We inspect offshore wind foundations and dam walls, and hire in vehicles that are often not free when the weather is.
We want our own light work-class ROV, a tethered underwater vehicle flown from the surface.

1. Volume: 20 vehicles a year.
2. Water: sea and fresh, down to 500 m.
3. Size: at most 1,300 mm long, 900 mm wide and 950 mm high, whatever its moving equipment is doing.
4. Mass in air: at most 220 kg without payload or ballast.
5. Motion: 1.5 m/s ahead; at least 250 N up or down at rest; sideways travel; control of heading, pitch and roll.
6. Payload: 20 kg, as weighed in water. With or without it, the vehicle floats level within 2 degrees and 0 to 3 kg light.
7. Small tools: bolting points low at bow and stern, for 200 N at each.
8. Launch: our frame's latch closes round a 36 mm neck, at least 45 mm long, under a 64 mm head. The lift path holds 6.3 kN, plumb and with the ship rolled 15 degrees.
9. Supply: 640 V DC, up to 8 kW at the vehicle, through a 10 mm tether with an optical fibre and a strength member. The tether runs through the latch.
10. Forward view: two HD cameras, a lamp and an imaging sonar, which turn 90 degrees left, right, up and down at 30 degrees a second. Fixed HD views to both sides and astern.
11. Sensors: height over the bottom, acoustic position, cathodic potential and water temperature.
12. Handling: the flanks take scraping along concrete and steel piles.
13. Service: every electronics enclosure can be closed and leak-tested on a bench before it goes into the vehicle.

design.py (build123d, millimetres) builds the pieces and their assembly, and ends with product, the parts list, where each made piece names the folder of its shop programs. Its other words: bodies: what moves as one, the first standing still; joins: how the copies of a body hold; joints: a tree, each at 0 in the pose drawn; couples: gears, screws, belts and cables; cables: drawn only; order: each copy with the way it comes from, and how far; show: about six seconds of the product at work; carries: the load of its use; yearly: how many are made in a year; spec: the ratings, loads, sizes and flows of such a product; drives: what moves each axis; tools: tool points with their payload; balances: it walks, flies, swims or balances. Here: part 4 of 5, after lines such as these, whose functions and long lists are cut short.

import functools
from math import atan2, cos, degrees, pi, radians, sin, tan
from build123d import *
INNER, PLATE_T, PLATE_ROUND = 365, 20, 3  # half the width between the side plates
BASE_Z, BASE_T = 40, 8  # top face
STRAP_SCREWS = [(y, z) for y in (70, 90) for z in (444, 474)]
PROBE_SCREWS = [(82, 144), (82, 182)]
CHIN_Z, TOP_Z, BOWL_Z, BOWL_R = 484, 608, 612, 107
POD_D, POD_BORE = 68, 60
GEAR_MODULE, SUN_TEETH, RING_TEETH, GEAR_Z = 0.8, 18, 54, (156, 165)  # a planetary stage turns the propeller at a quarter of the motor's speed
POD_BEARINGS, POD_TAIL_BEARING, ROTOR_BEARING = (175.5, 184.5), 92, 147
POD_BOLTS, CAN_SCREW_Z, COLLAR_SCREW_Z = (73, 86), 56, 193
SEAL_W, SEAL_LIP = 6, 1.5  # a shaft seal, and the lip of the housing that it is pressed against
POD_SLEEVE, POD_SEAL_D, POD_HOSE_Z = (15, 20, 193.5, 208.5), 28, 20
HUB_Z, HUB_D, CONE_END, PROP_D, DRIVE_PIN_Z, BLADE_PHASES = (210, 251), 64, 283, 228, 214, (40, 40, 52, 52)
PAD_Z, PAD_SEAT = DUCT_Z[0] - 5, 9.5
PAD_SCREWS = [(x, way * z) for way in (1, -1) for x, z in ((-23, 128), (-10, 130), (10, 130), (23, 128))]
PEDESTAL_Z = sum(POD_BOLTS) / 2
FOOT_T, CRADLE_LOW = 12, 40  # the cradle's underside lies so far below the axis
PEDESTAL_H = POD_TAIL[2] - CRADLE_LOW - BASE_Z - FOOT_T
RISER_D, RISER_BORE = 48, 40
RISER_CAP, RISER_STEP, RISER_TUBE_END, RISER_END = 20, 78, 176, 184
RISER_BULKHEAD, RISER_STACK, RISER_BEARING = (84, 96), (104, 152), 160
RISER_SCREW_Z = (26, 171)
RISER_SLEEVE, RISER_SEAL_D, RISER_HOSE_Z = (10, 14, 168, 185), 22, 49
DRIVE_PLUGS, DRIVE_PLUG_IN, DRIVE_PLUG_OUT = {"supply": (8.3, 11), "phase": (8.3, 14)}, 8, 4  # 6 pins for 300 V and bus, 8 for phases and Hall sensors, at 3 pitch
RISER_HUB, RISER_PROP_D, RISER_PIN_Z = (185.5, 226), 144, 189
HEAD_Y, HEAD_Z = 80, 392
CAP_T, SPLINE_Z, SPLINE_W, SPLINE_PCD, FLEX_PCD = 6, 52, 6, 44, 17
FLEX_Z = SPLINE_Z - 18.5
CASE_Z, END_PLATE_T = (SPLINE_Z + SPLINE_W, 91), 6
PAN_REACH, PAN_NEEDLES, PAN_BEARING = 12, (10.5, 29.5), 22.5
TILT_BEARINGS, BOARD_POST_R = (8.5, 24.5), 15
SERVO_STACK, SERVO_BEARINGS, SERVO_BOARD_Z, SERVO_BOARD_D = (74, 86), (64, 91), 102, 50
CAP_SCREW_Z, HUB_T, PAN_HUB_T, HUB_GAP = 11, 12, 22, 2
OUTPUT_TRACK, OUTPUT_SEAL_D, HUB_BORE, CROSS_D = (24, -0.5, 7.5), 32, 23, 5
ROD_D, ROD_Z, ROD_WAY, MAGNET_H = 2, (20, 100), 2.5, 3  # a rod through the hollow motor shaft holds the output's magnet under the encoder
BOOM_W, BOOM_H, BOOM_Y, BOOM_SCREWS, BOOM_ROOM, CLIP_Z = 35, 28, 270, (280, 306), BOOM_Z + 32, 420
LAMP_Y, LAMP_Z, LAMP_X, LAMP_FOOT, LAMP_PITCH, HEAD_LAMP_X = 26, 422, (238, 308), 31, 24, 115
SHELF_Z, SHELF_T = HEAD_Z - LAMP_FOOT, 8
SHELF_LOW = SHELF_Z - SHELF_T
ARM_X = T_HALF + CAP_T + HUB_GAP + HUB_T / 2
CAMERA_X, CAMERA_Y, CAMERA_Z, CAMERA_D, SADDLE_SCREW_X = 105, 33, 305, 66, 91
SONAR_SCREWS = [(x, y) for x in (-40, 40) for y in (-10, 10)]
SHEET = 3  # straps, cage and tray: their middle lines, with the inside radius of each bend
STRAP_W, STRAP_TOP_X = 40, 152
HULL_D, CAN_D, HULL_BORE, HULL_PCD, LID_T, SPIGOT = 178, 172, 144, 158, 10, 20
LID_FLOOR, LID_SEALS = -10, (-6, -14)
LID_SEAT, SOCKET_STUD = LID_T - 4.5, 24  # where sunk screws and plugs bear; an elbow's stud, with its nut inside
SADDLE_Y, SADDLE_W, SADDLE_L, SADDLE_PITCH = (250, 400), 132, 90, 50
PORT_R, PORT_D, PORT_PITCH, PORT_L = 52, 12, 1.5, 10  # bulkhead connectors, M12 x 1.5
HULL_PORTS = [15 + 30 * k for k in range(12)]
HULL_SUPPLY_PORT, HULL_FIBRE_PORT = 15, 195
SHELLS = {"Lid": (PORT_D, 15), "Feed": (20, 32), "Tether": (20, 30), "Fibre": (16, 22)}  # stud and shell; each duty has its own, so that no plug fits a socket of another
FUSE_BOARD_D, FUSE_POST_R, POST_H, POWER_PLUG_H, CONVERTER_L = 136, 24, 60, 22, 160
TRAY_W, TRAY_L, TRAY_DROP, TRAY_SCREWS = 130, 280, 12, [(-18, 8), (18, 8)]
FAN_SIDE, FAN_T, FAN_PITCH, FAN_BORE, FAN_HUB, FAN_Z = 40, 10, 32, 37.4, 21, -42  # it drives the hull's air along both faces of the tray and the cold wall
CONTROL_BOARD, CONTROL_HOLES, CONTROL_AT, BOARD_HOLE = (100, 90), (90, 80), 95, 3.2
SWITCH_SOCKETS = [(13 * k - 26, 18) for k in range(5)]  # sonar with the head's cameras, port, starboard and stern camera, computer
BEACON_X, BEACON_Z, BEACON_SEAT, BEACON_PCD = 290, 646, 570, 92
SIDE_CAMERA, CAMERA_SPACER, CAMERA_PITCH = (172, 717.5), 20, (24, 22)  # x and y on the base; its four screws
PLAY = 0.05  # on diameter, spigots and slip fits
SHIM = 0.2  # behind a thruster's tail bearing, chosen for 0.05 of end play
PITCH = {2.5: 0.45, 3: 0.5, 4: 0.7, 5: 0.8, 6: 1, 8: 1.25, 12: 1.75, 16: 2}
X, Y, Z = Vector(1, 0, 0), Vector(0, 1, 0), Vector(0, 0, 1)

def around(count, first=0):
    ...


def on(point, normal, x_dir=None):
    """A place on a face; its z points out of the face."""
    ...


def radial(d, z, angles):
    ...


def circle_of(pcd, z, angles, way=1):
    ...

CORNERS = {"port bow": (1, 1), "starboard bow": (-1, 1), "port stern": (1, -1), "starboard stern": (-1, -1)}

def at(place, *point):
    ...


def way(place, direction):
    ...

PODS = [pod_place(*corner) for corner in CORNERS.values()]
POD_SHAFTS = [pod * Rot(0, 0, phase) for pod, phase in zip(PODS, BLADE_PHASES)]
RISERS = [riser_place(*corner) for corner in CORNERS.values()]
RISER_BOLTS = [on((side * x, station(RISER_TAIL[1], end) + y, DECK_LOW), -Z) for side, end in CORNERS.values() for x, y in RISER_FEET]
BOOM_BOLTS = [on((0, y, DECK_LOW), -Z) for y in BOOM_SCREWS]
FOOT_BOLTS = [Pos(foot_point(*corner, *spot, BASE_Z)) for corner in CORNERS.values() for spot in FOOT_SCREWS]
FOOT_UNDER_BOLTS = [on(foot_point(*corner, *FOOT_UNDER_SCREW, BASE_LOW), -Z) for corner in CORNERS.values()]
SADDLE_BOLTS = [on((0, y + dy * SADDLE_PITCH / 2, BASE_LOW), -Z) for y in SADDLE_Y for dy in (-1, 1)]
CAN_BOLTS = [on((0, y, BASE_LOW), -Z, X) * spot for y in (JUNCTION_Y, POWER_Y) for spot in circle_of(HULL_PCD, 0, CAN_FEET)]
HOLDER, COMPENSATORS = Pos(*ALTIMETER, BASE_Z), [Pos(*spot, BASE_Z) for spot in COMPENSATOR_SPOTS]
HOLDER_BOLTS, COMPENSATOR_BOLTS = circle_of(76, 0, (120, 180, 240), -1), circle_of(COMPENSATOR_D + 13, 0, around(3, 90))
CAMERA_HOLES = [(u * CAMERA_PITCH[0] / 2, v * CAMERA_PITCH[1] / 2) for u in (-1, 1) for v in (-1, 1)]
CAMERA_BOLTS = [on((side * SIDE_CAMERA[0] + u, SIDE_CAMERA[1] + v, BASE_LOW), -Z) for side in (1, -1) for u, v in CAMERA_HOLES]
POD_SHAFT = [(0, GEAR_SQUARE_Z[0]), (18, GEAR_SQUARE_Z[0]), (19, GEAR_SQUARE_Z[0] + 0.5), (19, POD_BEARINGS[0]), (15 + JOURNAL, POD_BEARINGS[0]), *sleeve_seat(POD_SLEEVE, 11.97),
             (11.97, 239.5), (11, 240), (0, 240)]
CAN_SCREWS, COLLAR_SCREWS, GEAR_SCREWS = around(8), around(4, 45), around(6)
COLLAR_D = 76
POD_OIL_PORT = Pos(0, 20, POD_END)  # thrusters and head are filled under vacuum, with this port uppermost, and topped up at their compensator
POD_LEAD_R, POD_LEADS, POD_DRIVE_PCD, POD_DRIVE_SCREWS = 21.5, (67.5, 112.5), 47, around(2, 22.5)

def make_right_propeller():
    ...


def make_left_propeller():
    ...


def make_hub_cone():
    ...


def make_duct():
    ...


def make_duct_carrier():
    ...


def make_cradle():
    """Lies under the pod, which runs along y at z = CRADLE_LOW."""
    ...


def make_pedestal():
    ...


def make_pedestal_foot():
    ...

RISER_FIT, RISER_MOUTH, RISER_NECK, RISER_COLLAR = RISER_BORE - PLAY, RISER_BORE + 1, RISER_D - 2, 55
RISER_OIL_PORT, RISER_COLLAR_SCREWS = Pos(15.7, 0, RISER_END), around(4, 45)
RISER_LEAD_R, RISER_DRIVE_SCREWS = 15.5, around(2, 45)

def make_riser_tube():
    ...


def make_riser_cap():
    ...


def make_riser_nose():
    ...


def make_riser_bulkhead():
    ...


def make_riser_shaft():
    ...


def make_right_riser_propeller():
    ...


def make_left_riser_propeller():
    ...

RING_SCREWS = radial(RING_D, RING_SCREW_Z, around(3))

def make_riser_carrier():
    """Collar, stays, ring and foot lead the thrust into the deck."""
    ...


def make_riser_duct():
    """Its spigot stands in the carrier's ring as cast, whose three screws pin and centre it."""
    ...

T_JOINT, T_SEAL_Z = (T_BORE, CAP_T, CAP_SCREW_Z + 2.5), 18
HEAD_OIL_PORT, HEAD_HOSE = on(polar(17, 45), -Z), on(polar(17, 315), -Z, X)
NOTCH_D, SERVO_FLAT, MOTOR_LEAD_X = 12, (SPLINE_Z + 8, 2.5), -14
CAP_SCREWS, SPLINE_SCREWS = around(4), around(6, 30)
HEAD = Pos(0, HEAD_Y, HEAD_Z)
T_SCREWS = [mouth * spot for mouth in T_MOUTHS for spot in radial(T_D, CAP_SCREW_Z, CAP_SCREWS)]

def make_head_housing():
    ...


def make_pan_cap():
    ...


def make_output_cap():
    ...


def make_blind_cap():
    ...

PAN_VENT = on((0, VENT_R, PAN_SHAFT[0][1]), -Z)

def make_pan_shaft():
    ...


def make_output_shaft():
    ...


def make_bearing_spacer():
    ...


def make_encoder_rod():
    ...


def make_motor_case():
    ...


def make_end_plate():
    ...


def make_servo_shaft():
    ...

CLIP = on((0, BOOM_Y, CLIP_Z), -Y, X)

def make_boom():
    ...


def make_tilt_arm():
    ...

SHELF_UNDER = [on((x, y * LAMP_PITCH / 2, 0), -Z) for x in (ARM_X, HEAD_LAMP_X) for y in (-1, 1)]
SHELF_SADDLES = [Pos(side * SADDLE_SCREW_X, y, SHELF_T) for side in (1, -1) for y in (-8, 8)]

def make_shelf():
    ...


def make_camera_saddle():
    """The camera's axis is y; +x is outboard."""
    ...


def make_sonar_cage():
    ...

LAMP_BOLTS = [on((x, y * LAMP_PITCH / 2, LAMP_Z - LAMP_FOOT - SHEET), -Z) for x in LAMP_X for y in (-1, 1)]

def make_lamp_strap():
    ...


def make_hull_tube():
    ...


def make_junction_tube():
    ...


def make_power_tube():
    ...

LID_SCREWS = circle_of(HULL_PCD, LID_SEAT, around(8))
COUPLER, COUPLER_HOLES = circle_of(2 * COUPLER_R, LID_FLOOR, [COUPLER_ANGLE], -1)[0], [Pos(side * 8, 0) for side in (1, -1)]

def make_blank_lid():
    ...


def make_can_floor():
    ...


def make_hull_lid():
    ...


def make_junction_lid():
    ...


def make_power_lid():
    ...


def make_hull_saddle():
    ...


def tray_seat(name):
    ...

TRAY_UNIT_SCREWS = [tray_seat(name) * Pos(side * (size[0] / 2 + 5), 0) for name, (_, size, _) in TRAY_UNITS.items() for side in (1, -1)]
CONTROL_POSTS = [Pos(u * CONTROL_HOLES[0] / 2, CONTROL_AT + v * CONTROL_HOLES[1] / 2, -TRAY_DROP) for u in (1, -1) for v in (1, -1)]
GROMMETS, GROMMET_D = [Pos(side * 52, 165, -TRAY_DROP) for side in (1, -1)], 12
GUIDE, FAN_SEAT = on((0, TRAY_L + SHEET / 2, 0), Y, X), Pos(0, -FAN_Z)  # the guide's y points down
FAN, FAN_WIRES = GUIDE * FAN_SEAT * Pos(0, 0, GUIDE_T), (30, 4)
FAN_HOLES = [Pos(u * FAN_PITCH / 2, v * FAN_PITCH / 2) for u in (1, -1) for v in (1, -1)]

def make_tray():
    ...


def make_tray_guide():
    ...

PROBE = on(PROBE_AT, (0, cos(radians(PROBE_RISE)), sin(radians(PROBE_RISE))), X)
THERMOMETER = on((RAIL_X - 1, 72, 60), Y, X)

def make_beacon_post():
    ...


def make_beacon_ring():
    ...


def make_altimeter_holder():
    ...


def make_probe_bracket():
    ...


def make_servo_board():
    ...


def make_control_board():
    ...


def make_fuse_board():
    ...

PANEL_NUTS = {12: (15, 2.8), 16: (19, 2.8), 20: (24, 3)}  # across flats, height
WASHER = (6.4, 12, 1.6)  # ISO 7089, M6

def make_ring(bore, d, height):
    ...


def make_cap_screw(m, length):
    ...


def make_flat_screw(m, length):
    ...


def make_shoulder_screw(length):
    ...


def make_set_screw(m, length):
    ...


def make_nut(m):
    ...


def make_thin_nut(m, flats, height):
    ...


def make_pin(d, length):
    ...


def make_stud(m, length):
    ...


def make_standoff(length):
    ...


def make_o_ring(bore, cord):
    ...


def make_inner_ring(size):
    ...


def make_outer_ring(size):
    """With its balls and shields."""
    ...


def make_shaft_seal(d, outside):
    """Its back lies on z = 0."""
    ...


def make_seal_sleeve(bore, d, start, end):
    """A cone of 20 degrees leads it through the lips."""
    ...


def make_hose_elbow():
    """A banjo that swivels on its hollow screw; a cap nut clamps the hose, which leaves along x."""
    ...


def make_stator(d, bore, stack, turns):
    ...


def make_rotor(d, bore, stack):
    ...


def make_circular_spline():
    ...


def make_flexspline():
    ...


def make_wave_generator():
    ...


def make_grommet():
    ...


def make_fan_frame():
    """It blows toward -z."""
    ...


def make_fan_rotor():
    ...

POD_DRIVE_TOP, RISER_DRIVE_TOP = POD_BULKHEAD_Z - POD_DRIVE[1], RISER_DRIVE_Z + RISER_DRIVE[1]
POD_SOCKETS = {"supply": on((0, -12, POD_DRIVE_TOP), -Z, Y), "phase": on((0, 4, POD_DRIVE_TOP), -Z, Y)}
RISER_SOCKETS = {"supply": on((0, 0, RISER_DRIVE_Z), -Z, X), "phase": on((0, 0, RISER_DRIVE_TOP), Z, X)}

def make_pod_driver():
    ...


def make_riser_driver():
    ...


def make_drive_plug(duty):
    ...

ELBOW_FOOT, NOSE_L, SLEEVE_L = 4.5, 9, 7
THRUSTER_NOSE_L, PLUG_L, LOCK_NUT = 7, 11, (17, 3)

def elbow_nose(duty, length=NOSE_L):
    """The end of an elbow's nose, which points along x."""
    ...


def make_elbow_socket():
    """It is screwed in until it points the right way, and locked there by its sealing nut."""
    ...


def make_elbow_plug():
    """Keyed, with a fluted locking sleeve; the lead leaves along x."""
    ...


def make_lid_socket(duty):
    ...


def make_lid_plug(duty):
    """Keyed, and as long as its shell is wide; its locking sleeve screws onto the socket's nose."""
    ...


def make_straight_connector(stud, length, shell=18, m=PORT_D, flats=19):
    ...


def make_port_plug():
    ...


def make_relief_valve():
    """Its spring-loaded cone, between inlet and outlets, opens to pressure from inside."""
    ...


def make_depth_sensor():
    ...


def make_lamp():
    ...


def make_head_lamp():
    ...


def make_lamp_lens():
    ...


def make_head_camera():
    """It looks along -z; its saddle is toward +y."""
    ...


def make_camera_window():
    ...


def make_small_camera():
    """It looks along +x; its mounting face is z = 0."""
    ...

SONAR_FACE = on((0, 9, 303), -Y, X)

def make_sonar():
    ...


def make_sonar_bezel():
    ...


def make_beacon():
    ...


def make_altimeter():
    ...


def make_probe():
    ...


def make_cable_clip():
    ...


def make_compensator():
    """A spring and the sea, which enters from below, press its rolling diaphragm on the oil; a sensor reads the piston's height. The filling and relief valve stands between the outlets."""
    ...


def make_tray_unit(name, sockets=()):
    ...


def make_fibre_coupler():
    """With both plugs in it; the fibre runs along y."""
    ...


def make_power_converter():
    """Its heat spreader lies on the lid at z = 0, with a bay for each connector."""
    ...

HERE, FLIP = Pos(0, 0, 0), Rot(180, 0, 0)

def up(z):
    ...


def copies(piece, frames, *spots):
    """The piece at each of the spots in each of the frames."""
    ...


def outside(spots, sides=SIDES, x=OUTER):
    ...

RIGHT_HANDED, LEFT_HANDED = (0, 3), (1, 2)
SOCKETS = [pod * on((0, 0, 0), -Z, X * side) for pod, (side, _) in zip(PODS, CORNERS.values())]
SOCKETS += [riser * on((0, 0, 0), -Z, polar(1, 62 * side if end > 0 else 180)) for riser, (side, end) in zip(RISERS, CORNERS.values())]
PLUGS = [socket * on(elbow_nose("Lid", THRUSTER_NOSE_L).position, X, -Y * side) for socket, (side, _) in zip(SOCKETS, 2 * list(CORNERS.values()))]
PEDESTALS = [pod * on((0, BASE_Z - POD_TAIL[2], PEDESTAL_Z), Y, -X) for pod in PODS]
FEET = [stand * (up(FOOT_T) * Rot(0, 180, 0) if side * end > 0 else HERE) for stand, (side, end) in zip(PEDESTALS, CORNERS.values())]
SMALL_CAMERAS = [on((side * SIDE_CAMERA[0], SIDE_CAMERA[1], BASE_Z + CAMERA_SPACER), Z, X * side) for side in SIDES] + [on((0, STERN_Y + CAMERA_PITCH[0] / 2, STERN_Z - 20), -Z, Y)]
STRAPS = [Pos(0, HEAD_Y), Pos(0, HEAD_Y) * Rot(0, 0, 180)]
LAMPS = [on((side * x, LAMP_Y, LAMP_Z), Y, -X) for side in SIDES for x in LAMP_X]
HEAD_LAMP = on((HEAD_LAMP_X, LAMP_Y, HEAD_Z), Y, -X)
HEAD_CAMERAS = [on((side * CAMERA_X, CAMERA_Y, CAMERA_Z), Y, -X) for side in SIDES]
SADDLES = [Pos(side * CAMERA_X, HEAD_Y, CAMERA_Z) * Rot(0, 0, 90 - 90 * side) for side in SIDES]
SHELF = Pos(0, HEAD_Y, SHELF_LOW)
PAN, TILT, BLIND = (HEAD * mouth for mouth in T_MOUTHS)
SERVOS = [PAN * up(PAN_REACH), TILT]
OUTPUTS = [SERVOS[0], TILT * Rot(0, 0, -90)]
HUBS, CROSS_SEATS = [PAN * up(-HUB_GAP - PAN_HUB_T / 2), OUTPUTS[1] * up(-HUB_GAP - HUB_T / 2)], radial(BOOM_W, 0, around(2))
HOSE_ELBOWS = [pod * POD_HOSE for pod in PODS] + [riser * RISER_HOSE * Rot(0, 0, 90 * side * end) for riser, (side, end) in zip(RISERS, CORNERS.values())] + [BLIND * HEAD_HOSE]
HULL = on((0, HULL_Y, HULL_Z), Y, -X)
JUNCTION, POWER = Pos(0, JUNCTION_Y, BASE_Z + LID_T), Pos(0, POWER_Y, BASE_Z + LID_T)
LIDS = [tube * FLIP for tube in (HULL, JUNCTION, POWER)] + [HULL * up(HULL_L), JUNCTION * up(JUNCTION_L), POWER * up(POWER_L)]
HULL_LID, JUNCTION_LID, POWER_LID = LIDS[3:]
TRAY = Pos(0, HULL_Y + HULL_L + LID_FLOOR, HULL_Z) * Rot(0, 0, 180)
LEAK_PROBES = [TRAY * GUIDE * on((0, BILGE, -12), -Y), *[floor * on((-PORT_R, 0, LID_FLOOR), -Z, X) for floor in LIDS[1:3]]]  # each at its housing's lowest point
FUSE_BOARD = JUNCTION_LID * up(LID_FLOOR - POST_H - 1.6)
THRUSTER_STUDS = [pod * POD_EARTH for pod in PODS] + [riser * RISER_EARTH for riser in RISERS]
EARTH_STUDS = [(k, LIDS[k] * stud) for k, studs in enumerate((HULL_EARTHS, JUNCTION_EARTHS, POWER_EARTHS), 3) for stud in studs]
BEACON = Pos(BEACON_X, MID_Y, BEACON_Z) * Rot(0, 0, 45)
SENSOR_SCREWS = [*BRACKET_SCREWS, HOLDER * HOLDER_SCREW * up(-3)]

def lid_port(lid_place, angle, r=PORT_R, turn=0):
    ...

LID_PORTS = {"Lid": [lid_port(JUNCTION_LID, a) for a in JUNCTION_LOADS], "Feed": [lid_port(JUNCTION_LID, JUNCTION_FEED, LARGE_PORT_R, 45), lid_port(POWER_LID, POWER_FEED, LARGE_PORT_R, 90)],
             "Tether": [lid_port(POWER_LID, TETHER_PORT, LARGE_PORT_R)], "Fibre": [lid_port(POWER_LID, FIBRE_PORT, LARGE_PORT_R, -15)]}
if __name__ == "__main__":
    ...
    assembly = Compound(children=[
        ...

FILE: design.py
        *copies(make_ring(12, 26, HUB_Z[0] - POD_SLEEVE[3]), PODS, up(POD_SLEEVE[3])),  # Thrust collar
        *copies(make_o_ring(56, 2), PODS, up(185), up(95), up(48.5)),  # Pod O-ring
        *copies(make_flat_screw(4, 8), PODS, POD_OIL_PORT),  # Pod oil screw
        *copies(make_flat_screw(3, 10), PODS, *radial(POD_D, CAN_SCREW_Z, CAN_SCREWS)),  # Can screw
        *copies(make_pin(4, 30), POD_SHAFTS, on((-15, 0, DRIVE_PIN_Z), X)),  # Pod drive pin
        *copies(make_right_propeller(), [POD_SHAFTS[k] for k in RIGHT_HANDED]),  # Right propeller
        *copies(make_left_propeller(), [POD_SHAFTS[k] for k in LEFT_HANDED]),  # Left propeller
        *copies(make_hub_cone(), PODS),  # Hub cone
        *copies(make_stud(6, 68), PODS, up(296)),  # Hub stud
        *copies(make_ring(6.4, 20, 1.5), PODS, up(CONE_END)),  # Hub washer
        *copies(make_nut(6), PODS, up(CONE_END + 1.5)),  # Hub nut
        *copies(make_duct_carrier(), PODS),  # Duct carrier
        *copies(make_flat_screw(4, 16), PODS, *radial(COLLAR_D, COLLAR_SCREW_Z, COLLAR_SCREWS)),  # Collar screw
        *copies(make_duct(), PODS),  # Duct
        *copies(make_cap_screw(3, 20), PODS, *[on((x, y, PAD_Z), -Z) for x, y in PAD_SCREWS]),  # Duct screw
        *copies(make_cradle(), PEDESTALS, up(FOOT_T + PEDESTAL_H)),  # Cradle
        *copies(make_pedestal(), PEDESTALS, up(FOOT_T)),  # Pedestal
        *copies(make_pedestal_foot(), FEET),  # Pedestal foot
        *copies(make_cap_screw(6, 120), PEDESTALS, *[on((0, z - PEDESTAL_Z, 0), -Z) for z in POD_BOLTS]),  # Pod bolt
        *copies(make_cap_screw(8, 20), [spot * up(FOOT_T) for spot in FOOT_BOLTS] + FOOT_UNDER_BOLTS),  # Foot screw

        *copies(make_riser_tube(), RISERS),  # Riser tube
        *copies(make_riser_nose(), RISERS),  # Riser nose
        *copies(make_riser_bulkhead(), RISERS),  # Riser bulkhead
        *copies(make_riser_cap(), RISERS),  # Riser cap
        *copies(make_riser_shaft(), RISERS),  # Riser shaft
        *copies(make_stator(RISER_BORE, 26.8, RISER_STACK, 5), RISERS),  # Riser stator
        *copies(make_rotor(26, 12, RISER_STACK), RISERS),  # Riser rotor
        *copies(make_outer_ring("6000"), RISERS, up(RISER_BEARING)),  # Riser bearing outer ring
        *copies(make_inner_ring("6000"), RISERS, up(RISER_BEARING)),  # Riser bearing inner ring
        *copies(make_outer_ring("608"), RISERS, up(RISER_BULKHEAD[1] - 7)),  # Riser tail bearing outer ring
        *copies(make_inner_ring("608"), RISERS, up(RISER_BULKHEAD[1] - 7)),  # Riser tail bearing inner ring
        *copies(make_ring(18, 21.8, SHIM), RISERS, up(RISER_BULKHEAD[1] - 7 - SHIM)),  # Riser shim
        *copies(make_shaft_seal(RISER_SLEEVE[1], RISER_SEAL_D), [riser * up(RISER_END - SEAL_LIP - SEAL_W) for riser in RISERS], HERE, FLIP),  # Riser seal
        *copies(make_seal_sleeve(*RISER_SLEEVE), RISERS),  # Riser sleeve
        *copies(make_o_ring(36, 2), RISERS, up(164)),  # Riser O-ring
        *copies(make_o_ring(37, 2), RISERS, up(33.5)),  # Riser cap O-ring
        *copies(make_flat_screw(3, 6), [riser * RISER_OIL_PORT for riser in RISERS] + [BLIND * HEAD_OIL_PORT]),  # Oil screw
        *copies(make_flat_screw(3, 8), RISERS, *radial(RISER_D, RISER_SCREW_Z[0], around(4))),  # Riser cap screw
        *copies(make_flat_screw(3, 12), RISERS, *radial(RISER_COLLAR, RISER_SCREW_Z[1], RISER_COLLAR_SCREWS)),  # Riser collar screw
        *copies(make_pin(3, 24), RISERS, on((-12, 0, RISER_PIN_Z), X)),  # Riser drive pin
        *copies(make_right_riser_propeller(), [RISERS[k] for k in RIGHT_HANDED]),  # Right riser propeller
        *copies(make_left_riser_propeller(), [RISERS[k] for k in LEFT_HANDED]),  # Left riser propeller
        *copies(make_cap_screw(4, 16), RISERS, up(RISER_HUB[1] - 12)),  # Riser hub screw
        *copies(make_riser_carrier(), RISERS),  # Riser carrier
        *copies(make_riser_duct(), RISERS),  # Riser duct
        *copies(make_flat_screw(4, 10), RISERS, *RING_SCREWS),  # Riser duct screw
        *copies(make_cap_screw(6, 20), RISER_BOLTS),  # Riser foot screw
        *copies(make_pod_driver(), PODS),  # Pod driver
        *copies(make_cap_screw(3, 25), PODS, *circle_of(POD_DRIVE_PCD, POD_DRIVE_TOP, POD_DRIVE_SCREWS, -1)),  # Pod driver screw
        *copies(make_drive_plug("supply"), PODS, POD_SOCKETS["supply"]),  # Pod supply plug
        *copies(make_drive_plug("phase"), PODS, POD_SOCKETS["phase"]),  # Pod phase plug
        *copies(make_riser_driver(), RISERS),  # Riser driver
        *copies(make_cap_screw(3, 40), RISERS, *circle_of(2 * RISER_LEAD_R, RISER_DRIVE_TOP, RISER_DRIVE_SCREWS)),  # Riser driver screw
        *copies(make_drive_plug("supply"), RISERS, RISER_SOCKETS["supply"]),  # Riser supply plug
        *copies(make_drive_plug("phase"), RISERS, RISER_SOCKETS["phase"]),  # Riser phase plug
        *copies(make_ring(3.2, 6, 0.8), THRUSTER_STUDS),  # Thruster earth terminal
        *copies(make_cap_screw(3, 6), THRUSTER_STUDS, up(0.8)),  # Thruster earth screw
        *copies(make_elbow_socket(), SOCKETS),  # Thruster socket
        *copies(make_thin_nut(PORT_D, *LOCK_NUT), SOCKETS),  # Socket lock nut
        *copies(make_elbow_plug(), PLUGS),  # Thruster plug
        *copies(make_compensator(), COMPENSATORS),  # Compensator
        *copies(make_cap_screw(6, 16), [stand * up(9) for stand in COMPENSATORS], *COMPENSATOR_BOLTS),  # Compensator screw
        *copies(make_hose_elbow(), HOSE_ELBOWS),  # Hose elbow

        HERE * make_boom(),  # Boom-1
        *copies(make_cap_screw(8, 25), BOOM_BOLTS),  # Boom screw
        CLIP * make_cable_clip(),  # Cable clamp-1
        CLIP * up(8) * make_cap_screw(4, 16),  # Clamp screw-1
        HEAD * make_head_housing(),  # Head housing-1
        PAN * make_pan_cap(),  # Pan cap-1
        TILT * make_output_cap(),  # Output cap-1
        BLIND * make_blind_cap(),  # Blind cap-1
        BLIND * FLIP * make_straight_connector(10, 16),  # Head connector-1
        *copies(make_o_ring(48, 2), [PAN, TILT, BLIND], up(T_SEAL_Z)),  # Head O-ring
        *copies(make_flat_screw(3, 6), [HEAD], *T_SCREWS),  # Head screw
        *copies(make_shaft_seal(OUTPUT_TRACK[0], OUTPUT_SEAL_D), [PAN, TILT], up(SEAL_LIP)),  # Output seal
        *copies(make_outer_ring("HK3012"), [PAN], *map(up, PAN_NEEDLES)),  # Needle bearing outer ring
        *copies(make_inner_ring("HK3012"), [PAN], *map(up, PAN_NEEDLES)),  # Needle bearing inner ring
        *copies(make_outer_ring("6805"), [PAN * up(PAN_BEARING), *[TILT * up(z) for z in TILT_BEARINGS]]),  # Output bearing outer ring
        *copies(make_inner_ring("6805"), [PAN * up(PAN_BEARING), *[TILT * up(z) for z in TILT_BEARINGS]]),  # Output bearing inner ring
        TILT * make_bearing_spacer(),  # Bearing spacer-1
        PAN * make_pan_shaft(),  # Pan shaft-1
        PAN * PAN_VENT * make_flat_screw(4, 8),  # Vent screw-1
        OUTPUTS[1] * make_output_shaft(),  # Output shaft-1
        *copies(make_ring(OUTPUT_TRACK[0] + 0.2, BOOM_W, HUB_GAP - 0.1), [PAN, TILT], up(-HUB_GAP)),  # Thrust washer
        *copies(make_shoulder_screw(BOOM_W), HUBS, CROSS_SEATS[0]),  # Cross screw
        *copies(make_nut(4), HUBS, CROSS_SEATS[1]),  # Cross nut
        *copies(make_circular_spline(), SERVOS, up(SPLINE_Z)),  # Circular spline
        *copies(make_flexspline(), OUTPUTS, up(SPLINE_Z)),  # Flexspline
        *copies(make_wave_generator(), SERVOS, up(SPLINE_Z)),  # Wave generator
        *copies(make_cap_screw(3, 8), OUTPUTS, *circle_of(FLEX_PCD, FLEX_Z + 3, around(6))),  # Flexspline screw
        *copies(make_set_screw(3, 4), SERVOS, on((SERVO_FLAT[1] + 4, 0, SERVO_FLAT[0]), X)),  # Generator screw
        *copies(make_servo_shaft(), SERVOS),  # Servo shaft
        *copies(make_motor_case(), SERVOS),  # Motor case
        *copies(make_stator(36, 22, SERVO_STACK, 3), SERVOS),  # Servo stator
        *copies(make_rotor(21.2, 6, SERVO_STACK), SERVOS),  # Servo rotor
        *copies(make_outer_ring("686"), SERVOS, *map(up, SERVO_BEARINGS)),  # Servo bearing outer ring
        *copies(make_inner_ring("686"), SERVOS, *map(up, SERVO_BEARINGS)),  # Servo bearing inner ring
        *copies(make_end_plate(), SERVOS),  # End plate
        *copies(make_cap_screw(3, 50), SERVOS, *circle_of(SPLINE_PCD, CASE_Z[1] + END_PLATE_T, SPLINE_SCREWS)),  # Case screw
        *copies(make_encoder_rod(), SERVOS, up(ROD_Z[0])),  # Encoder rod
        *copies(make_ring(ROD_D + PLAY, 6, MAGNET_H), SERVOS, up(ROD_Z[1] - MAGNET_H)),  # Encoder magnet
        *copies(make_ring(3.2, 6, 5), SERVOS, *circle_of(2 * BOARD_POST_R, SERVO_BOARD_Z - 5, [90, 270])),  # Board spacer
        *copies(make_servo_board(), SERVOS, up(SERVO_BOARD_Z)),  # Servo board
        *copies(make_cap_screw(3, 12), SERVOS, *circle_of(2 * BOARD_POST_R, SERVO_BOARD_Z + 1.6, [90, 270])),  # Servo board screw
        HEAD * Pos(ARM_X, 0) * make_tilt_arm(),  # Tilt arm-1
        SHELF * make_shelf(),  # Shelf-1
        *copies(make_flat_screw(5, 16), [SHELF], *SHELF_UNDER),  # Shelf screw
        HERE * make_sonar_cage(),  # Sonar cage-1
        HERE * make_sonar(),  # Sonar-1
        SONAR_FACE * make_sonar_bezel(),  # Sonar bezel-1
        *copies(make_flat_screw(4, 16), [SHELF], *[Pos(x, y, SHELF_T) for x, y in SONAR_SCREWS]),  # Sonar screw
        *copies(make_head_camera(), HEAD_CAMERAS),  # Head camera
        *copies(make_camera_window(), HEAD_CAMERAS),  # Camera window
        *copies(make_camera_saddle(), SADDLES),  # Camera saddle
        *copies(make_cap_screw(4, 12), SADDLES, *[Pos(0, y, SHELF_LOW - CAMERA_Z - 8) for y in (-12, 12)]),  # Camera screw
        *copies(make_cap_screw(4, 16), [SHELF], *SHELF_SADDLES),  # Saddle screw
        HEAD_LAMP * make_head_lamp(),  # Head lamp-1
        *copies(make_lamp(), LAMPS),  # Lamp
        *copies(make_lamp_lens(), [*LAMPS, HEAD_LAMP]),  # Lamp lens
        *copies(make_lamp_strap(), STRAPS),  # Lamp strap
        *copies(make_cap_screw(5, 12), STRAPS, *LAMP_BOLTS),  # Lamp screw
        *copies(make_flat_screw(8, 35), outside(STRAP_SCREWS)),  # Strap screw
        *copies(make_nut(8), outside(STRAP_SCREWS, x=INNER - SHEET), FLIP),  # Strap nut
        *copies(make_cap_screw(6, 16), STRAPS, on((STRAP_TOP_X, 0, CHIN_Z - SHEET), -Z)),  # Chin screw

        HULL * make_hull_tube(),  # Hull tube-1
        JUNCTION * make_junction_tube(),  # Junction tube-1
        POWER * make_power_tube(),  # Power tube-1
        LIDS[0] * make_blank_lid(),  # Blank lid-1
        *copies(make_can_floor(), LIDS[1:3]),  # Can floor
        HULL_LID * make_hull_lid(),  # Hull lid-1
        JUNCTION_LID * make_junction_lid(),  # Junction lid-1
        POWER_LID * make_power_lid(),  # Power lid-1
        *copies(make_o_ring(138, 3.5), LIDS, *map(up, LID_SEALS)),  # Lid O-ring
        *copies(make_cap_screw(4, 16), LIDS, *LID_SCREWS),  # Lid screw
        *copies(make_cap_screw(6, 16), CAN_BOLTS),  # Can foot screw
        *copies(make_ring(12.7, 18, 1.5), LIDS, up(LID_SEAT)),  # Port seal
        *copies(make_port_plug(), LIDS[4:], up(LID_SEAT + 1.5)),  # Vacuum plug
        *copies(make_relief_valve(), LIDS[:3], up(LID_SEAT + 1.5)),  # Relief valve
        HULL_LID * up(LID_SEAT + 1.5) * make_depth_sensor(),  # Depth sensor-1
        *copies(make_straight_connector(LID_T - LID_FLOOR, 45), [lid_port(HULL_LID, a) for a in HULL_PORTS if a not in (HULL_SUPPLY_PORT, HULL_FIBRE_PORT)]),  # Hull connector
        lid_port(HULL_LID, HULL_SUPPLY_PORT) * make_straight_connector(LID_T - LID_FLOOR, 45, 21),  # Hull supply connector-1
        lid_port(HULL_LID, HULL_FIBRE_PORT) * make_straight_connector(LID_T - LID_FLOOR, 45, SHELLS["Fibre"][1], SHELLS["Fibre"][0], 22),  # Hull fibre connector-1
        *copies(make_lid_socket("Lid"), LID_PORTS["Lid"]),  # Lid socket
        *copies(make_lid_plug("Lid"), LID_PORTS["Lid"], elbow_nose("Lid")),  # Lid plug
        *copies(make_lid_socket("Feed"), LID_PORTS["Feed"]),  # Feed socket
        *copies(make_lid_plug("Feed"), LID_PORTS["Feed"], elbow_nose("Feed")),  # Feed plug
        *copies(make_lid_socket("Tether"), LID_PORTS["Tether"]),  # Tether socket
        *copies(make_lid_plug("Tether"), LID_PORTS["Tether"], elbow_nose("Tether")),  # Tether plug
        *copies(make_lid_socket("Fibre"), LID_PORTS["Fibre"]),  # Fibre socket
        *copies(make_lid_plug("Fibre"), LID_PORTS["Fibre"], elbow_nose("Fibre")),  # Fibre plug
        *copies(make_thin_nut(12, *PANEL_NUTS[12]), LID_PORTS["Lid"], up(LID_FLOOR - LID_T) * FLIP),  # Elbow nut
        *copies(make_thin_nut(20, *PANEL_NUTS[20]), LID_PORTS["Feed"] + LID_PORTS["Tether"], up(LID_FLOOR - LID_T) * FLIP),  # Feed nut
        *copies(make_thin_nut(16, *PANEL_NUTS[16]), LID_PORTS["Fibre"], up(LID_FLOOR - LID_T) * FLIP),  # Fibre nut
        *copies(make_hull_saddle(), [Pos(0, y, BASE_Z) for y in SADDLE_Y]),  # Hull saddle
        *copies(make_cap_screw(6, 25), SADDLE_BOLTS),  # Hull screw
        TRAY * make_tray(),  # Tray-1
        *copies(make_cap_screw(5, 10), [TRAY], *[on((x, SHEET, z), Y) for x, z in TRAY_SCREWS]),  # Tray screw
        TRAY * tray_seat("Computer") * make_tray_unit("Computer"),  # Computer-1
        TRAY * tray_seat("Attitude sensor") * make_tray_unit("Attitude sensor"),  # Attitude sensor-1
        TRAY * tray_seat("Low-voltage converter") * make_tray_unit("Low-voltage converter"),  # Low-voltage converter-1
        TRAY * tray_seat("Fibre switch") * make_tray_unit("Fibre switch", SWITCH_SOCKETS),  # Fibre switch-1
        *copies(make_cap_screw(3, 6), [TRAY * spot for spot in TRAY_UNIT_SCREWS], up(2.5)),  # Unit screw
        *copies(make_standoff(8), [TRAY], *CONTROL_POSTS),  # Short standoff
        TRAY * Pos(0, CONTROL_AT, 8 - TRAY_DROP) * make_control_board(),  # Control board-1
        TRAY * GUIDE * make_tray_guide(),  # Tray guide-1
        *copies(make_pin(10, 4), LEAK_PROBES),  # Leak probe
        *copies(make_grommet(), [TRAY], *GROMMETS),  # Grommet
        TRAY * FAN * make_fan_frame(),  # Fan frame-1
        TRAY * FAN * make_fan_rotor(),  # Fan rotor-1
        *copies(make_cap_screw(3, 18), [TRAY * FAN * up(FAN_T)], *FAN_HOLES),  # Fan screw
        *copies(make_standoff(POST_H), [JUNCTION_LID], *circle_of(2 * FUSE_POST_R, LID_FLOOR, around(4, 45), -1)),  # Long standoff
        FUSE_BOARD * make_fuse_board(),  # Fuse board-1
        *copies(make_cap_screw(3, 6), [TRAY * post * up(9.6) for post in CONTROL_POSTS] + [FUSE_BOARD * spot for spot in circle_of(2 * FUSE_POST_R, 0, around(4, 45), -1)]),  # Board screw
        POWER_LID * up(LID_FLOOR) * FLIP * make_power_converter(),  # Power converter-1
        *copies(make_cap_screw(5, 35), [POWER_LID], *circle_of(2 * FUSE_POST_R, LID_FLOOR - 28, around(3, 90), -1)),  # Converter screw
        *copies(make_ring(4.3, 8, 0.8), [stud for _, stud in EARTH_STUDS]),  # Earth terminal
        *copies(make_cap_screw(4, 8), [stud for _, stud in EARTH_STUDS], up(0.8)),  # Earth screw
        POWER_LID * COUPLER * make_fibre_coupler(),  # Fibre coupler-1
        *copies(make_cap_screw(3, 8), [POWER_LID * COUPLER * up(2)], *COUPLER_HOLES),  # Coupler screw

        BEACON * make_beacon_post(),  # Beacon post-1
        BEACON * make_beacon(),  # Beacon-1
        BEACON * make_beacon_ring(),  # Beacon ring-1
        *copies(make_ring(*WASHER), [BEACON], *circle_of(BEACON_PCD, SHEET, around(4))),  # Beacon washer
        *copies(make_cap_screw(6, 20), [BEACON], *circle_of(BEACON_PCD, SHEET + WASHER[2], around(4))),  # Beacon screw
        HOLDER * make_altimeter_holder(),  # Altimeter holder-1
        HOLDER * up(4) * make_altimeter(),  # Altimeter-1
        *copies(make_cap_screw(6, 16), [HOLDER * up(-BASE_T)], *HOLDER_BOLTS),  # Holder screw
        HERE * make_probe_bracket(),  # Probe bracket-1
        PROBE * make_probe(),  # Corrosion probe-1
        THERMOMETER * up(2) * make_pin(16, 65),  # Temperature probe-1
        *copies(make_flat_screw(8, 35), outside(PROBE_SCREWS, [1])),  # Bracket screw
        *copies(make_set_screw(5, 6), SENSOR_SCREWS),  # Sensor screw
        *copies(make_small_camera(), SMALL_CAMERAS),  # Small camera

        *copies(make_ring(4.3, 8, CAMERA_SPACER), CAMERA_BOLTS, up(-BASE_T - CAMERA_SPACER)),  # Camera spacer
        *copies(make_cap_screw(4, 35), CAMERA_BOLTS),  # Side camera screw
        *copies(make_cap_screw(4, 50), SMALL_CAMERAS[2:], *[on((x, y, -40), -Z) for x, y in CAMERA_HOLES[:2]]),  # Stern camera screw
    ])


# ================================================================ Pieces
ALLOY, TITANIUM, STAINLESS = "aluminium 6061-T6", "titanium grade 2", "stainless steel 316"
BLACK, BLACK_PLASTIC, WHITE = "#19191b anodised", "#19191b plastic", "#e6e6e6 plastic"


def made(material, finish, *names):
    return {name: {"folder": name.lower().replace(" ", "_"), "material": material, "finish": finish} for name in names}


def standard(finish, sizes, material=STAINLESS):
    return {name: {"bought": size, "material": material, "finish": finish} for size, names in sizes.items() for name in names.split(", ")}


def unit(what, material, finish, grams, *threads):
    return {"bought": what, "material": material, "finish": finish, "grams": grams, **({"threads": list(threads)} if threads else {})}


def thread(place, d, depth, male=False, pitch=None):
    return {"male": male, "d": d, "pitch": pitch or (PITCH[d] if d < PORT_D else PORT_PITCH), "from": place.position, "to": at(place, 0, 0, -depth)}


def motor(name, what, stator_grams, rotor_grams):
    return {f"{name} stator": unit(what, "laminated steel and potted copper", "copper", stator_grams), f"{name} rotor": unit(what, "steel with neodymium magnets", "nickel", rotor_grams)}


REDUCER = "strain wave reducer, cup component set 14, 100 to 1, 7.8 N m"
PLANETARY = "planetary gear set 60, 4 to 1, module 0.8, case-hardened, 12 N m, 8000 rpm in oil"
POD_DRIVER, RISER_DRIVER = (f"brushless motor driver module 400 V {amps} A, potted and pressure tolerant, with link capacitors, isolated RS-485, and keyed latching plugs for supply and motor" for amps in (8, 3))
ELBOW, LAMP, BLOWER = "adjustable wet-mate elbow connector with keyed plug, 6 pins, 600 V 10 A", "subsea LED lamp 24 V 14 W", "axial fan 40 x 40 x 10, 24 V, 11 m3/h"
CAMERA, SONAR = "subsea zoom camera 1080p, H.264 over Ethernet, 24 V 6 W", "multibeam imaging sonar 24 V 25 W, Ethernet, with two switched camera ports and a lamp port"
DUTIES = {"Lid": "6 pins, 600 V 10 A", "Feed": "3 pins, 600 V 32 A, and 5 signal pins", "Tether": "3 pins, 1000 V 20 A, and fibre", "Fibre": "one fibre"}
LAMP_THREADS = [thread(on((0, -LAMP_FOOT, HEAD_Y - LAMP_Y + z * LAMP_PITCH / 2), -Y), 5, 10) for z in (-1, 1)]
PIECES = {
    **made("HDPE", WHITE, "Port plate", "Starboard plate", "Floor"),
    **made("acrylic", "#173f7c plastic", "Side panel"),
    **made("foam", "#efefef paint", "Fairing", "Float", "Belly float"),
    **made(TITANIUM, "titanium", "Base", "Deck", "Deck rib", "Deck stringer", "Deck knee", "Strut", "Strut pad", "Gusset", "Gusset block", "Lift post", "Sill", "Deck rail", "Nut rail",
           "Cradle", "Pedestal", "Pedestal foot"),
    **made(STAINLESS, "stainless steel", "Bullet", "Staple", "Pod shaft", "Rotor shaft", "Riser shaft", "Pan shaft", "Output shaft", "Servo shaft", "Encoder rod", "Lamp strap", "Payload strip", "Beacon ring", "Altimeter holder"),
    **made(ALLOY, BLACK, "Crossbar", "Bar block", "Pod tube", "Pod nose", "Pod bulkhead", "Pod can", "Hub cone", "Riser tube", "Riser nose", "Riser cap", "Boom", "Head housing", "Pan cap", "Output cap",
           "Blind cap", "Tilt arm", "Shelf", "Camera saddle", "Hull tube", "Junction tube", "Power tube", "Blank lid", "Can floor", "Hull lid", "Junction lid", "Power lid", "Beacon post", "Probe bracket"),
    **made(ALLOY, "aluminium", "Stern bar", "Hull saddle", "Motor plate", "Riser bulkhead", "Bearing spacer", "Motor case", "End plate"),
    **made("aluminium 5052-H32", BLACK, "Sonar cage"),
    **made("aluminium 5052-H32", "aluminium", "Tray"),
    **made("aluminium A356", BLACK, "Duct carrier", "Riser carrier"),
    **made("aluminium A356", "aluminium", "Right propeller", "Left propeller"),
    **made("acetal (POM)", BLACK_PLASTIC, "Duct"),
    **made("PA12", BLACK_PLASTIC, "Tray guide", "Riser duct", "Right riser propeller", "Left riser propeller"),
    **made("FR4", "green", "Servo board", "Control board", "Fuse board"),
    **standard("stainless steel", {  # A4-70; every thread in metal that has no nylon nut takes medium threadlocker
        "ISO10642 M8x35": "Plate screw, Strap screw, Bracket screw", "ISO10642 M6x40": "Anode screw", "ISO10642 M5x30": "Small plate screw", "ISO10642 M5x16": "Shelf screw",
        "ISO10642 M4x16": "Collar screw, Sonar screw", "ISO10642 M3x12": "Riser collar screw", "ISO10642 M3x10": "Can screw", "ISO10642 M3x8": "Riser cap screw",
        "ISO10642 M4x10": "Riser duct screw", "ISO10642 M3x6": "Head screw", "ISO4762 M3x40": "Riser driver screw", "ISO4762 M3x25": "Pod driver screw", "ISO4762 M6x20": "Riser foot screw, Beacon screw",
        "ISO4017 M16x70": "Lift bolt", "ISO4762 M8x200": "Float screw", "ISO4762 M8x50": "Belly screw", "ISO4762 M8x25": "Sill screw, Boom screw",
        "ISO4762 M8x20": "Foot screw, Block screw, Weight screw", "ISO4762 M8x16": "Strut screw", "ISO4762 M6x120": "Pod bolt", "ISO4762 M6x35": "Rail screw", "ISO4762 M6x25": "Hull screw",
        "ISO4762 M6x16": "Bar screw, Chin screw, Holder screw, Compensator screw, Can foot screw, Strip screw", "ISO4762 M5x35": "Converter screw",
        "ISO4762 M5x12": "Lamp screw", "ISO4762 M5x10": "Tray screw", "ISO4762 M4x50": "Stern camera screw", "ISO4762 M4x16": "Riser hub screw, Saddle screw, Clamp screw",
        "ISO4762 M4x35": "Side camera screw", "ISO4762 M4x12": "Camera screw, Gusset screw", "ISO4762 M4x8": "Earth screw", "ISO4762 M3x18": "Fan screw", "ISO4762 M3x12": "Servo board screw", "ISO4762 M3x8": "Coupler screw",
        "ISO4762 M3x6": "Board screw, Unit screw, Thruster earth screw", "ISO4026 M5x6": "Sensor screw", "ISO4026 M3x4": "Generator screw", "TAPPING 2.9x9.5": "Fender screw",
        "TAPPING 4x30": "Floor screw", "ISO10511 M3": "Staple nut", "ISO10511 M4": "Cross nut",
        "ISO4762 M3x20": "Duct screw", "ISO7040 M16": "Lift nut", "ISO7040 M8": "Strap nut", "ISO7040 M6": "Hub nut", "ROD M6x68": "Hub stud", "ISO2338 4x30": "Pod drive pin",
        "ISO2338 3x24": "Riser drive pin", "ISO7089 M6": "Bar washer, Beacon washer", "large or penny washer M8, 30 x 1.5": "Float washer", "large or penny washer M6, 20 x 1.5": "Hub washer"}),
    **standard("blackened steel", {"ISO4762 M4x16": "Lid screw"}),
    **standard("blackened steel", {"ISO4762 M3x50": "Case screw", "ISO4762 M3x30": "Gear screw", "ISO4762 M3x8": "Flexspline screw"}, "alloy steel 12.9"),  # in oil; their grip carries the reducer's torque
    **{name: unit(f"countersunk seal screw M{m} x {length}, O-ring under the head", STAINLESS, "stainless steel", grams, thread(up(-0.62 * m), m, length - 0.62 * m, True))
       for name, m, length, grams in (("Pod oil screw", 4, 8, 1.1), ("Vent screw", 4, 8, 1.1), ("Oil screw", 3, 6, 0.5))},
    **{f"{name} shim": unit(f"bearing shim {size} x {SHIM}", "spring steel", "steel", grams) for name, size, grams in (("Pod", "23 x 27.8", 0.3), ("Riser", "18 x 21.8", 0.2))},
    **{f"{name} bearing {ring} ring": {"bought": f"BEARING {size}"} for ring in ("outer", "inner")
       for name, size in (("Rotor", 6900), ("Pod tail", 6001), ("Riser", 6000), ("Riser tail", 608), ("Output", 6805), ("Servo", 686))},
    **{f"Pod bearing {ring} ring": unit("angular contact ball bearing 7002, 15 x 32 x 9, for pairs back to back", "bearing steel", "steel", grams) for ring, grams in (("outer", 20), ("inner", 10))},
    **{f"Needle bearing {ring} ring": unit("drawn cup needle bearing HK3012 with hardened inner ring, 25 x 37 x 12", "bearing steel", "steel", grams) for ring, grams in (("outer", 23), ("inner", 20))},
    "Pod circlip": {**unit("bore circlip DIN 472 32 x 1.2, groove 33.7 x 1.3", "spring steel", "blackened spring steel", 2.3), "flexible": True},
    **{f"{name} O-ring": {"bought": f"ORING {size}", "material": "rubber NBR"} for name, size in (("Pod", "56x2"), ("Riser", "36x2"), ("Riser cap", "37x2"), ("Head", "48x2"), ("Lid", "138x3.5"))},
    **{f"{name} seal": unit(f"rotary shaft seal {d} x {outside} x {SEAL_W}, type A, nbr, stainless spring", "rubber", "black rubber", 4)
       for name, d, outside in (("Pod", POD_SLEEVE[1], POD_SEAL_D), ("Riser", RISER_SLEEVE[1], RISER_SEAL_D), ("Output", OUTPUT_TRACK[0], OUTPUT_SEAL_D))},
    **{f"{name} sleeve": unit(f"pump shaft sleeve {bore} x {d} x {end - start:g}, zirconia 1200 HV, plunge ground to Ra 0.3", "ceramic", WHITE, grams)
       for name, (bore, d, start, end), grams in (("Pod", POD_SLEEVE, 12), ("Riser", RISER_SLEEVE, 7.4))},
    "Thrust collar": unit("ground thrust washer 12 x 26 x 1.5, A4", STAINLESS, "stainless steel", 5),
    "Compensator": unit("spring-loaded oil compensator 0.25 l, 0.3 bar, with level sensor 24 V 0.5 W on RS-485, filling and 0.5 bar relief valve, and 5 self-closing outlets", "acetal and stainless steel", BLACK_PLASTIC, 900),
    "Hose elbow": unit("banjo elbow M5 with sealing rings and cap nut, for hose 4 x 2.5", STAINLESS, "blackened steel", 7, thread(HERE, 5, 4, True)),
    "Cross screw": unit("shoulder screw 5 x 35, M4, A4", STAINLESS, "stainless steel", 7.9, thread(up(-BOOM_W - 1), 4, 7, True)),
    **motor("Pod", "frameless brushless motor 60 x 32, bore 20, 300 V 750 W, 1.35 N m at 5200 rpm in oil, Hall sensors", 430, 215),
    **motor("Riser", "frameless torque motor 40 x 48, bore 12, 300 V 250 W, 0.95 N m in oil, Hall sensors", 260, 160),
    **motor("Servo", "frameless torque motor 36 x 12, bore 6, 24 V 1 A, 0.11 N m, Hall sensors", 62, 38),
    "Circular spline": unit(REDUCER, "cast iron", "grey steel", 45),
    "Flexspline": unit(REDUCER, "alloy steel", "bright steel", 18),
    "Wave generator": unit(REDUCER, "bearing steel", "bright steel", 27, thread(radial(14.6, 8, [0])[0], 3, 4.3)),
    "Ring gear": unit(PLANETARY, "alloy steel", "grey steel", 185),
    "Planet carrier": unit(PLANETARY, "alloy steel", "bright steel", 84),
    "Sun gear": unit(PLANETARY, "alloy steel", "bright steel", 8),
    "Encoder magnet": unit("ring magnet 6 x 2 x 3, magnetised across, neodymium", "neodymium", "nickel", 0.57),
    "Thrust washer": unit("thrust washer 24 x 35 x 1.9", "PTFE", BLACK_PLASTIC, 2),
    "Board spacer": unit("round spacer M3 x 5, bore 3.2, outside 6, nylon", "PA6", WHITE, 0.1),
    "Camera spacer": unit("round spacer M4 x 20, bore 4.3, outside 8, nylon", "PA6", BLACK_PLASTIC, 0.8),
    "Short standoff": unit("male-female hexagon standoff M3 x 8 + 6", "brass", "brass", 2, thread(HERE, 3, 6, True), thread(up(8), 3, 6)),
    "Long standoff": unit("male-female hexagon standoff M3 x 60 + 6", "brass", "brass", 13, thread(HERE, 3, 6, True), thread(up(POST_H), 3, 6)),
    "Potted insert": unit("potting insert M6, 16 x 25", STAINLESS, "stainless steel", 34, thread(up(25), 6, 25)),
    "Cable clamp": unit("twin cable clamp for 6 mm, nylon", "PA6", BLACK_PLASTIC, 2),
    "Cable loop": unit("bond-on cable loop 26 x 20, nylon", "PA6", BLACK_PLASTIC, 1.7),
    "Tether grip": unit("potting sleeve for a 10 mm tether's strength member, 20 kN", STAINLESS, "stainless steel", 60),
    "Grommet": {**unit("rubber grommet for a 12 mm hole, 12 x 8, 3 mm panel", "rubber", "black rubber", 1.03), "flexible": True},
    "Fan frame": unit(BLOWER, "pbt, glass-filled", BLACK_PLASTIC, 9.9),
    "Fan rotor": unit(BLOWER, "pbt, glass-filled, on a steel ring magnet", "dark grey plastic", 6.8),
    "Earth terminal": unit("ring terminal M4", "copper", "tin", 0.25),
    "Thruster earth terminal": unit("ring terminal M3", "copper", "tin", 0.15),
    "Leak probe": unit("self-adhesive leak probe 5 V", "ABS", "blue plastic", 0.4),
    "Fender": unit("round spacer M3 x 3, bore 3.2, outside 10, nylon", "PA6", BLACK_PLASTIC, 0.25),
    "Anode": unit("zinc disc anode 34 x 5", "zinc", "zinc", 30),
    "Block anode": unit("zinc block anode 1 kg, 145 x 50 x 20, two holes", "zinc", "zinc", 1000),
    "Trim weight": unit("coated lead trim weight 3.7 kg, 190 x 70 x 25, two holes", "lead", "dark grey paint", 3700),
    "Pod driver": unit(POD_DRIVER, "aluminium", "dark green paint", 115),
    "Riser driver": unit(RISER_DRIVER, "aluminium", "dark green paint", 65),
    **{f"{name} {duty} plug": unit(driver, "PA6", WHITE, 2) for name, driver in (("Pod", POD_DRIVER), ("Riser", RISER_DRIVER)) for duty in DRIVE_PLUGS},
    "Socket lock nut": unit("sealing lock nut M12x1.5, hexagon 17, 3 thick, with nitrile insert", STAINLESS, "blackened steel", 3.3, thread(up(LOCK_NUT[1]), PORT_D, LOCK_NUT[1])),
    "Thruster socket": unit(ELBOW, "stainless steel", BLACK_PLASTIC, 45, thread(up(ELBOW_FOOT), PORT_D, ELBOW_FOOT + PORT_L, True)),
    "Thruster plug": unit(ELBOW, "brass", "brass", 20),
    **{f"{duty} socket": unit(f"wet-mate elbow bulkhead connector with face O-ring, shell {shell}, {DUTIES[duty]}", "stainless steel", BLACK_PLASTIC, grams,
                              thread(HERE, m, SOCKET_STUD, True), thread(elbow_nose(duty), shell, SLEEVE_L + 1, True, 1)) for (duty, (m, shell)), grams in zip(SHELLS.items(), (60, 300, 270, 130))},
    **{f"{duty} plug": unit(f"wet-mate keyed plug with locking sleeve, shell {shell}, {DUTIES[duty]}", "acetal", BLACK_PLASTIC, grams,
                            thread(up(-SLEEVE_L) * FLIP, shell, SLEEVE_L, pitch=1)) for (duty, (_, shell)), grams in zip(SHELLS.items(), (12, 80, 70, 30))},
    **{f"{name} nut": unit(f"thin panel nut M{m}x1.5, hexagon {flats}, {height} thick, brass", "brass", "nickel", grams, thread(up(height), m, height))
       for name, (m, (flats, height)), grams in zip(("Elbow", "Fibre", "Feed"), PANEL_NUTS.items(), (2.27, 3.09, 5.27))},
    **{name: unit(f"wet-mate bulkhead connector with face O-ring and keyed plug, {rating}", "stainless steel", BLACK_PLASTIC, 5 * m, thread(HERE, m, LID_T - LID_FLOOR, True))
       for name, m, rating in (("Hull connector", PORT_D, "shell 18, 8 pins, 60 V 5 A and Ethernet"), ("Hull supply connector", PORT_D, "shell 21, 6 pins, 600 V 10 A"),
                               ("Hull fibre connector", SHELLS["Fibre"][0], "shell 22, one fibre"))},
    "Fibre coupler": unit("single-mode fibre coupler LC to LC with mounting foot, and both latching plugs", "PBT", "blue plastic", 5),
    "Head connector": unit("wet-mate micro connector with face O-ring and keyed plug, 8 pins, 60 V 5 A each", "stainless steel", BLACK_PLASTIC, 25, thread(HERE, PORT_D, 10, True)),
    "Vacuum plug": unit("screw plug DIN908 M12x1.5, stainless, hexagon socket 6", STAINLESS, "blackened steel", 13.4, thread(HERE, PORT_D, 12, True)),
    "Relief valve": unit("housing relief valve M12x1.5, opens at 0.5 bar from inside, tight to 100 bar from outside", STAINLESS, "stainless steel", 20, thread(HERE, PORT_D, 12, True)),
    "Port seal": unit("bonded seal M12, 12.7 x 18 x 1.5, stainless and nitrile, 400 bar", STAINLESS, "stainless steel", 1.1),
    "Depth sensor": unit("pressure sensor 100 bar, 24 V", STAINLESS, "stainless steel", 55, thread(HERE, PORT_D, 11, True)),
    "Lamp": unit(LAMP, "aluminium", BLACK, 330, *LAMP_THREADS),
    "Head lamp": unit(LAMP, "aluminium", BLACK, 320, *LAMP_THREADS),
    "Lamp lens": unit(LAMP, "glass", "white plastic", 6),
    "Head camera": unit(CAMERA, "aluminium", BLACK, 620, *[thread(on((0, CAMERA_D / 2, HEAD_Y - CAMERA_Y + z), Y), 4, 6) for z in (-12, 12)]),
    "Camera window": unit(CAMERA, "glass", "#14302c paint", 22),
    "Small camera": unit("subsea camera 1080p, H.264 and 24 V 3 W over Ethernet", "aluminium", BLACK, 150, *[thread(on((x, y, 0), -Z), 4, 12) for x, y in CAMERA_HOLES]),
    "Sonar": unit(SONAR, "aluminium", BLACK, 980, *[thread(Pos(x, HEAD_Y + y, SHELF_LOW - SHEET), 4, 7) for x, y in SONAR_SCREWS]),
    "Sonar bezel": unit(SONAR, "polyurethane", "#1e96f0 plastic", 3),
    "Beacon": unit("acoustic positioning beacon 24 V 10 W", "aluminium", BLACK_PLASTIC, 750),
    "Altimeter": unit("echo altimeter 500 kHz 24 V 2 W", STAINLESS, "stainless steel", 700),
    "Corrosion probe": unit("cathodic potential probe", "acetal", BLACK_PLASTIC, 90),
    "Temperature probe": unit("sea temperature probe", "titanium", "dark grey paint", 45),
    "Computer": unit("embedded control computer 24 V 20 W, Ethernet and RS-485", "aluminium", "dark grey paint", 380),
    "Attitude sensor": unit("attitude and heading sensor 5 V 1 W", "aluminium", "orange paint", 70),
    "Low-voltage converter": unit("isolated DC-DC converter 300 V to 24 V 300 W", "aluminium", "aluminium", 330),
    "Fibre switch": unit("Ethernet switching hub 24 V 8 W, gigabit fibre port and 5 ports of 100 Mbit/s, 3 with 24 V over Ethernet", "aluminium", "blue paint", 260),
    "Power converter": unit("isolated DC-DC converter 640 V to 300 V 8 kW with input fuse, bus discharge, insulation monitor, 2 leak inputs and isolated RS-485", "aluminium", "aluminium", 4200),
}
PIECES["Pod shaft"]["threads"] = [thread(up(POD_SHAFT[-1][1]), 6, 13)]

# ================================================================ Bodies, joints and joins
PITCH_NAMES = {0: "Right {}propeller-1", 3: "Right {}propeller-2", 1: "Left {}propeller-1", 2: "Left {}propeller-2"}


def one(piece, k=0):
    return f"{piece}-{k + 1}"


def some(piece, count, k=0, skip=0):
    """The k-th set of so many copies."""
    return [one(piece, skip + k * count + i) for i in range(count)]


def each(k, *pieces):
    return [one(piece, k) for piece in pieces]


def rings(name, k):
    return each(k, f"{name} bearing outer ring", f"{name} bearing inner ring")


def seated(name, k, housing, shaft, on_shaft="press", in_housing="press"):
    return [list(join) for join in zip(rings(name, k), (housing, shaft), (in_housing, on_shaft))]


def paired(k, how, *pairs):
    return [[one(a, k), one(b, k), how] for a, b in pairs]


def hinge(name, carrier, place, **more):
    return {"name": name, "type": "hinge", "on": carrier, "moves": name, "at": place.position, "axis": way(place, Z), **more}


OUTPUT_SETS = [("Pan cap-1", "Pan shaft-1", [("Needle", 1), ("Output", 0), ("Needle", 0)]), ("Output cap-1", "Output shaft-1", [("Output", 2), ("Output", 1)])]  # bearings from the flange outward
TILT_OUTPUT = ["Output shaft-1", "Bearing spacer-1", *each(1, "Flexspline", "Thrust washer", "Cross screw", "Cross nut", "Encoder rod", "Encoder magnet"),
               *some("Output bearing inner ring", 2, skip=1), *some("Flexspline screw", 6, 1)]

bodies, joints, couples, drives, joins = {"frame": ["Base-1"]}, [], [], [], []
for k, corner in enumerate(CORNERS):
    pod, rotor, riser = f"{corner} propeller", f"{corner} rotor", f"{corner} vertical propeller"
    bodies[pod] = [PITCH_NAMES[k].format(""), *each(k, "Pod shaft", "Planet carrier", "Pod sleeve", "Thrust collar", "Pod drive pin", "Hub cone", "Hub stud", "Hub washer", "Hub nut"), *some("Pod bearing inner ring", 2, k)]
    bodies[rotor] = each(k, "Rotor shaft", "Pod rotor", "Sun gear", "Rotor bearing inner ring", "Pod tail bearing inner ring")
    bodies[riser] = [PITCH_NAMES[k].format("riser "), *each(k, "Riser shaft", "Riser rotor", "Riser sleeve", "Riser bearing inner ring", "Riser tail bearing inner ring", "Riser drive pin", "Riser hub screw")]
    joints += [hinge(pod, "frame", PODS[k] * up(POD_BEARINGS[1])), hinge(rotor, "frame", PODS[k] * up(ROTOR_BEARING)), hinge(riser, "frame", RISERS[k] * up(RISER_BEARING))]
    couples.append({"follows": rotor, "drive": pod, "ratio": 1 + RING_TEETH / SUN_TEETH, "between": each(k, "Sun gear", "Planet carrier"), "unit": True})
    drives += [{"joint": pod, "by": each(k, "Pod stator", "Pod rotor"), "rated": 5, "peak": 9, "speed": 7800},  # 1.35 N m x 4 x 0.93; 1300 rpm, 300 N at rest and about 200 N at 1.5 m/s
               {"joint": riser, "by": each(k, "Riser stator", "Riser rotor"), "rated": 0.95, "peak": 1.7, "speed": 11400}]  # 1900 rpm, about 100 N
    joins += paired(k, "glue", ("Pod stator", "Pod tube"), ("Pod rotor", "Rotor shaft"), ("Riser stator", "Riser tube"), ("Riser rotor", "Riser shaft"), ("Riser bulkhead", "Riser tube"))
    joins += paired(k, "glue", ("Sun gear", "Rotor shaft"), ("Planet carrier", "Pod shaft"), ("Pod sleeve", "Pod shaft"), ("Riser sleeve", "Riser shaft"))  # retaining compound, which also seals the sleeves
    joins += paired(k, "press", ("Pod drive pin", "Pod shaft"), ("Riser drive pin", "Riser shaft")) + paired(k, "snap", ("Pod circlip", "Pod nose"))
    joins += [[seal, one(f"{name} nose", k), "press"] for name in ("Pod", "Riser") for seal in some(f"{name} seal", 2, k)]
    joins += seated("Pod", 2 * k, *each(k, "Pod nose", "Pod shaft")) + seated("Pod", 2 * k + 1, *each(k, "Pod nose", "Pod shaft"))
    joins += seated("Rotor", k, *each(k, "Motor plate", "Rotor shaft")) + seated("Pod tail", k, *each(k, "Pod bulkhead", "Rotor shaft"))
    joins += seated("Riser", k, *each(k, "Riser nose", "Riser shaft")) + seated("Riser tail", k, *each(k, "Riser bulkhead", "Riser shaft"))
    joins += [[one("Strut", k), pad, "weld"] for pad in some("Strut pad", 2, k)]  # TIG under argon
    joins += paired(k, "weld", ("Pedestal", "Pedestal foot"), ("Pedestal", "Cradle"))
    joins += paired(k, "glue", ("Hub stud", "Pod shaft"), ("Riser hub screw", "Riser shaft"))  # threadlocker

bodies["pan"] = ["Head housing-1", "Pan cap-1", "Output cap-1", "Blind cap-1", "Head connector-1", "Hose elbow-9", "Oil screw-5", *some("Head O-ring", 3), *some("Head screw", 12), *some("Case screw", 12),
                 *[copy for piece in ("Needle bearing outer ring", "Output seal", "Circular spline", "Motor case", "Servo stator", "End plate", "Servo board") for copy in some(piece, 2)],
                 *some("Output bearing outer ring", 3), *[copy for piece in ("Servo bearing outer ring", "Board spacer", "Servo board screw") for copy in some(piece, 4)]]
bodies["tilt"] = ["Tilt arm-1", "Shelf-1", "Sonar cage-1", "Sonar-1", "Sonar bezel-1", "Head lamp-1", "Lamp lens-5", *TILT_OUTPUT,
                  *[copy for piece in ("Head camera", "Camera window", "Camera saddle") for copy in some(piece, 2)],
                  *[copy for piece in ("Shelf screw", "Sonar screw", "Camera screw", "Saddle screw") for copy in some(piece, 4)]]
joints += [hinge("pan", "frame", PAN * up(PAN_BEARING), range=[-90, 90]), hinge("tilt", "pan", TILT * up(TILT_BEARINGS[1]), range=[-90, 90])]  # limits in the controller, from the outputs' absolute encoders
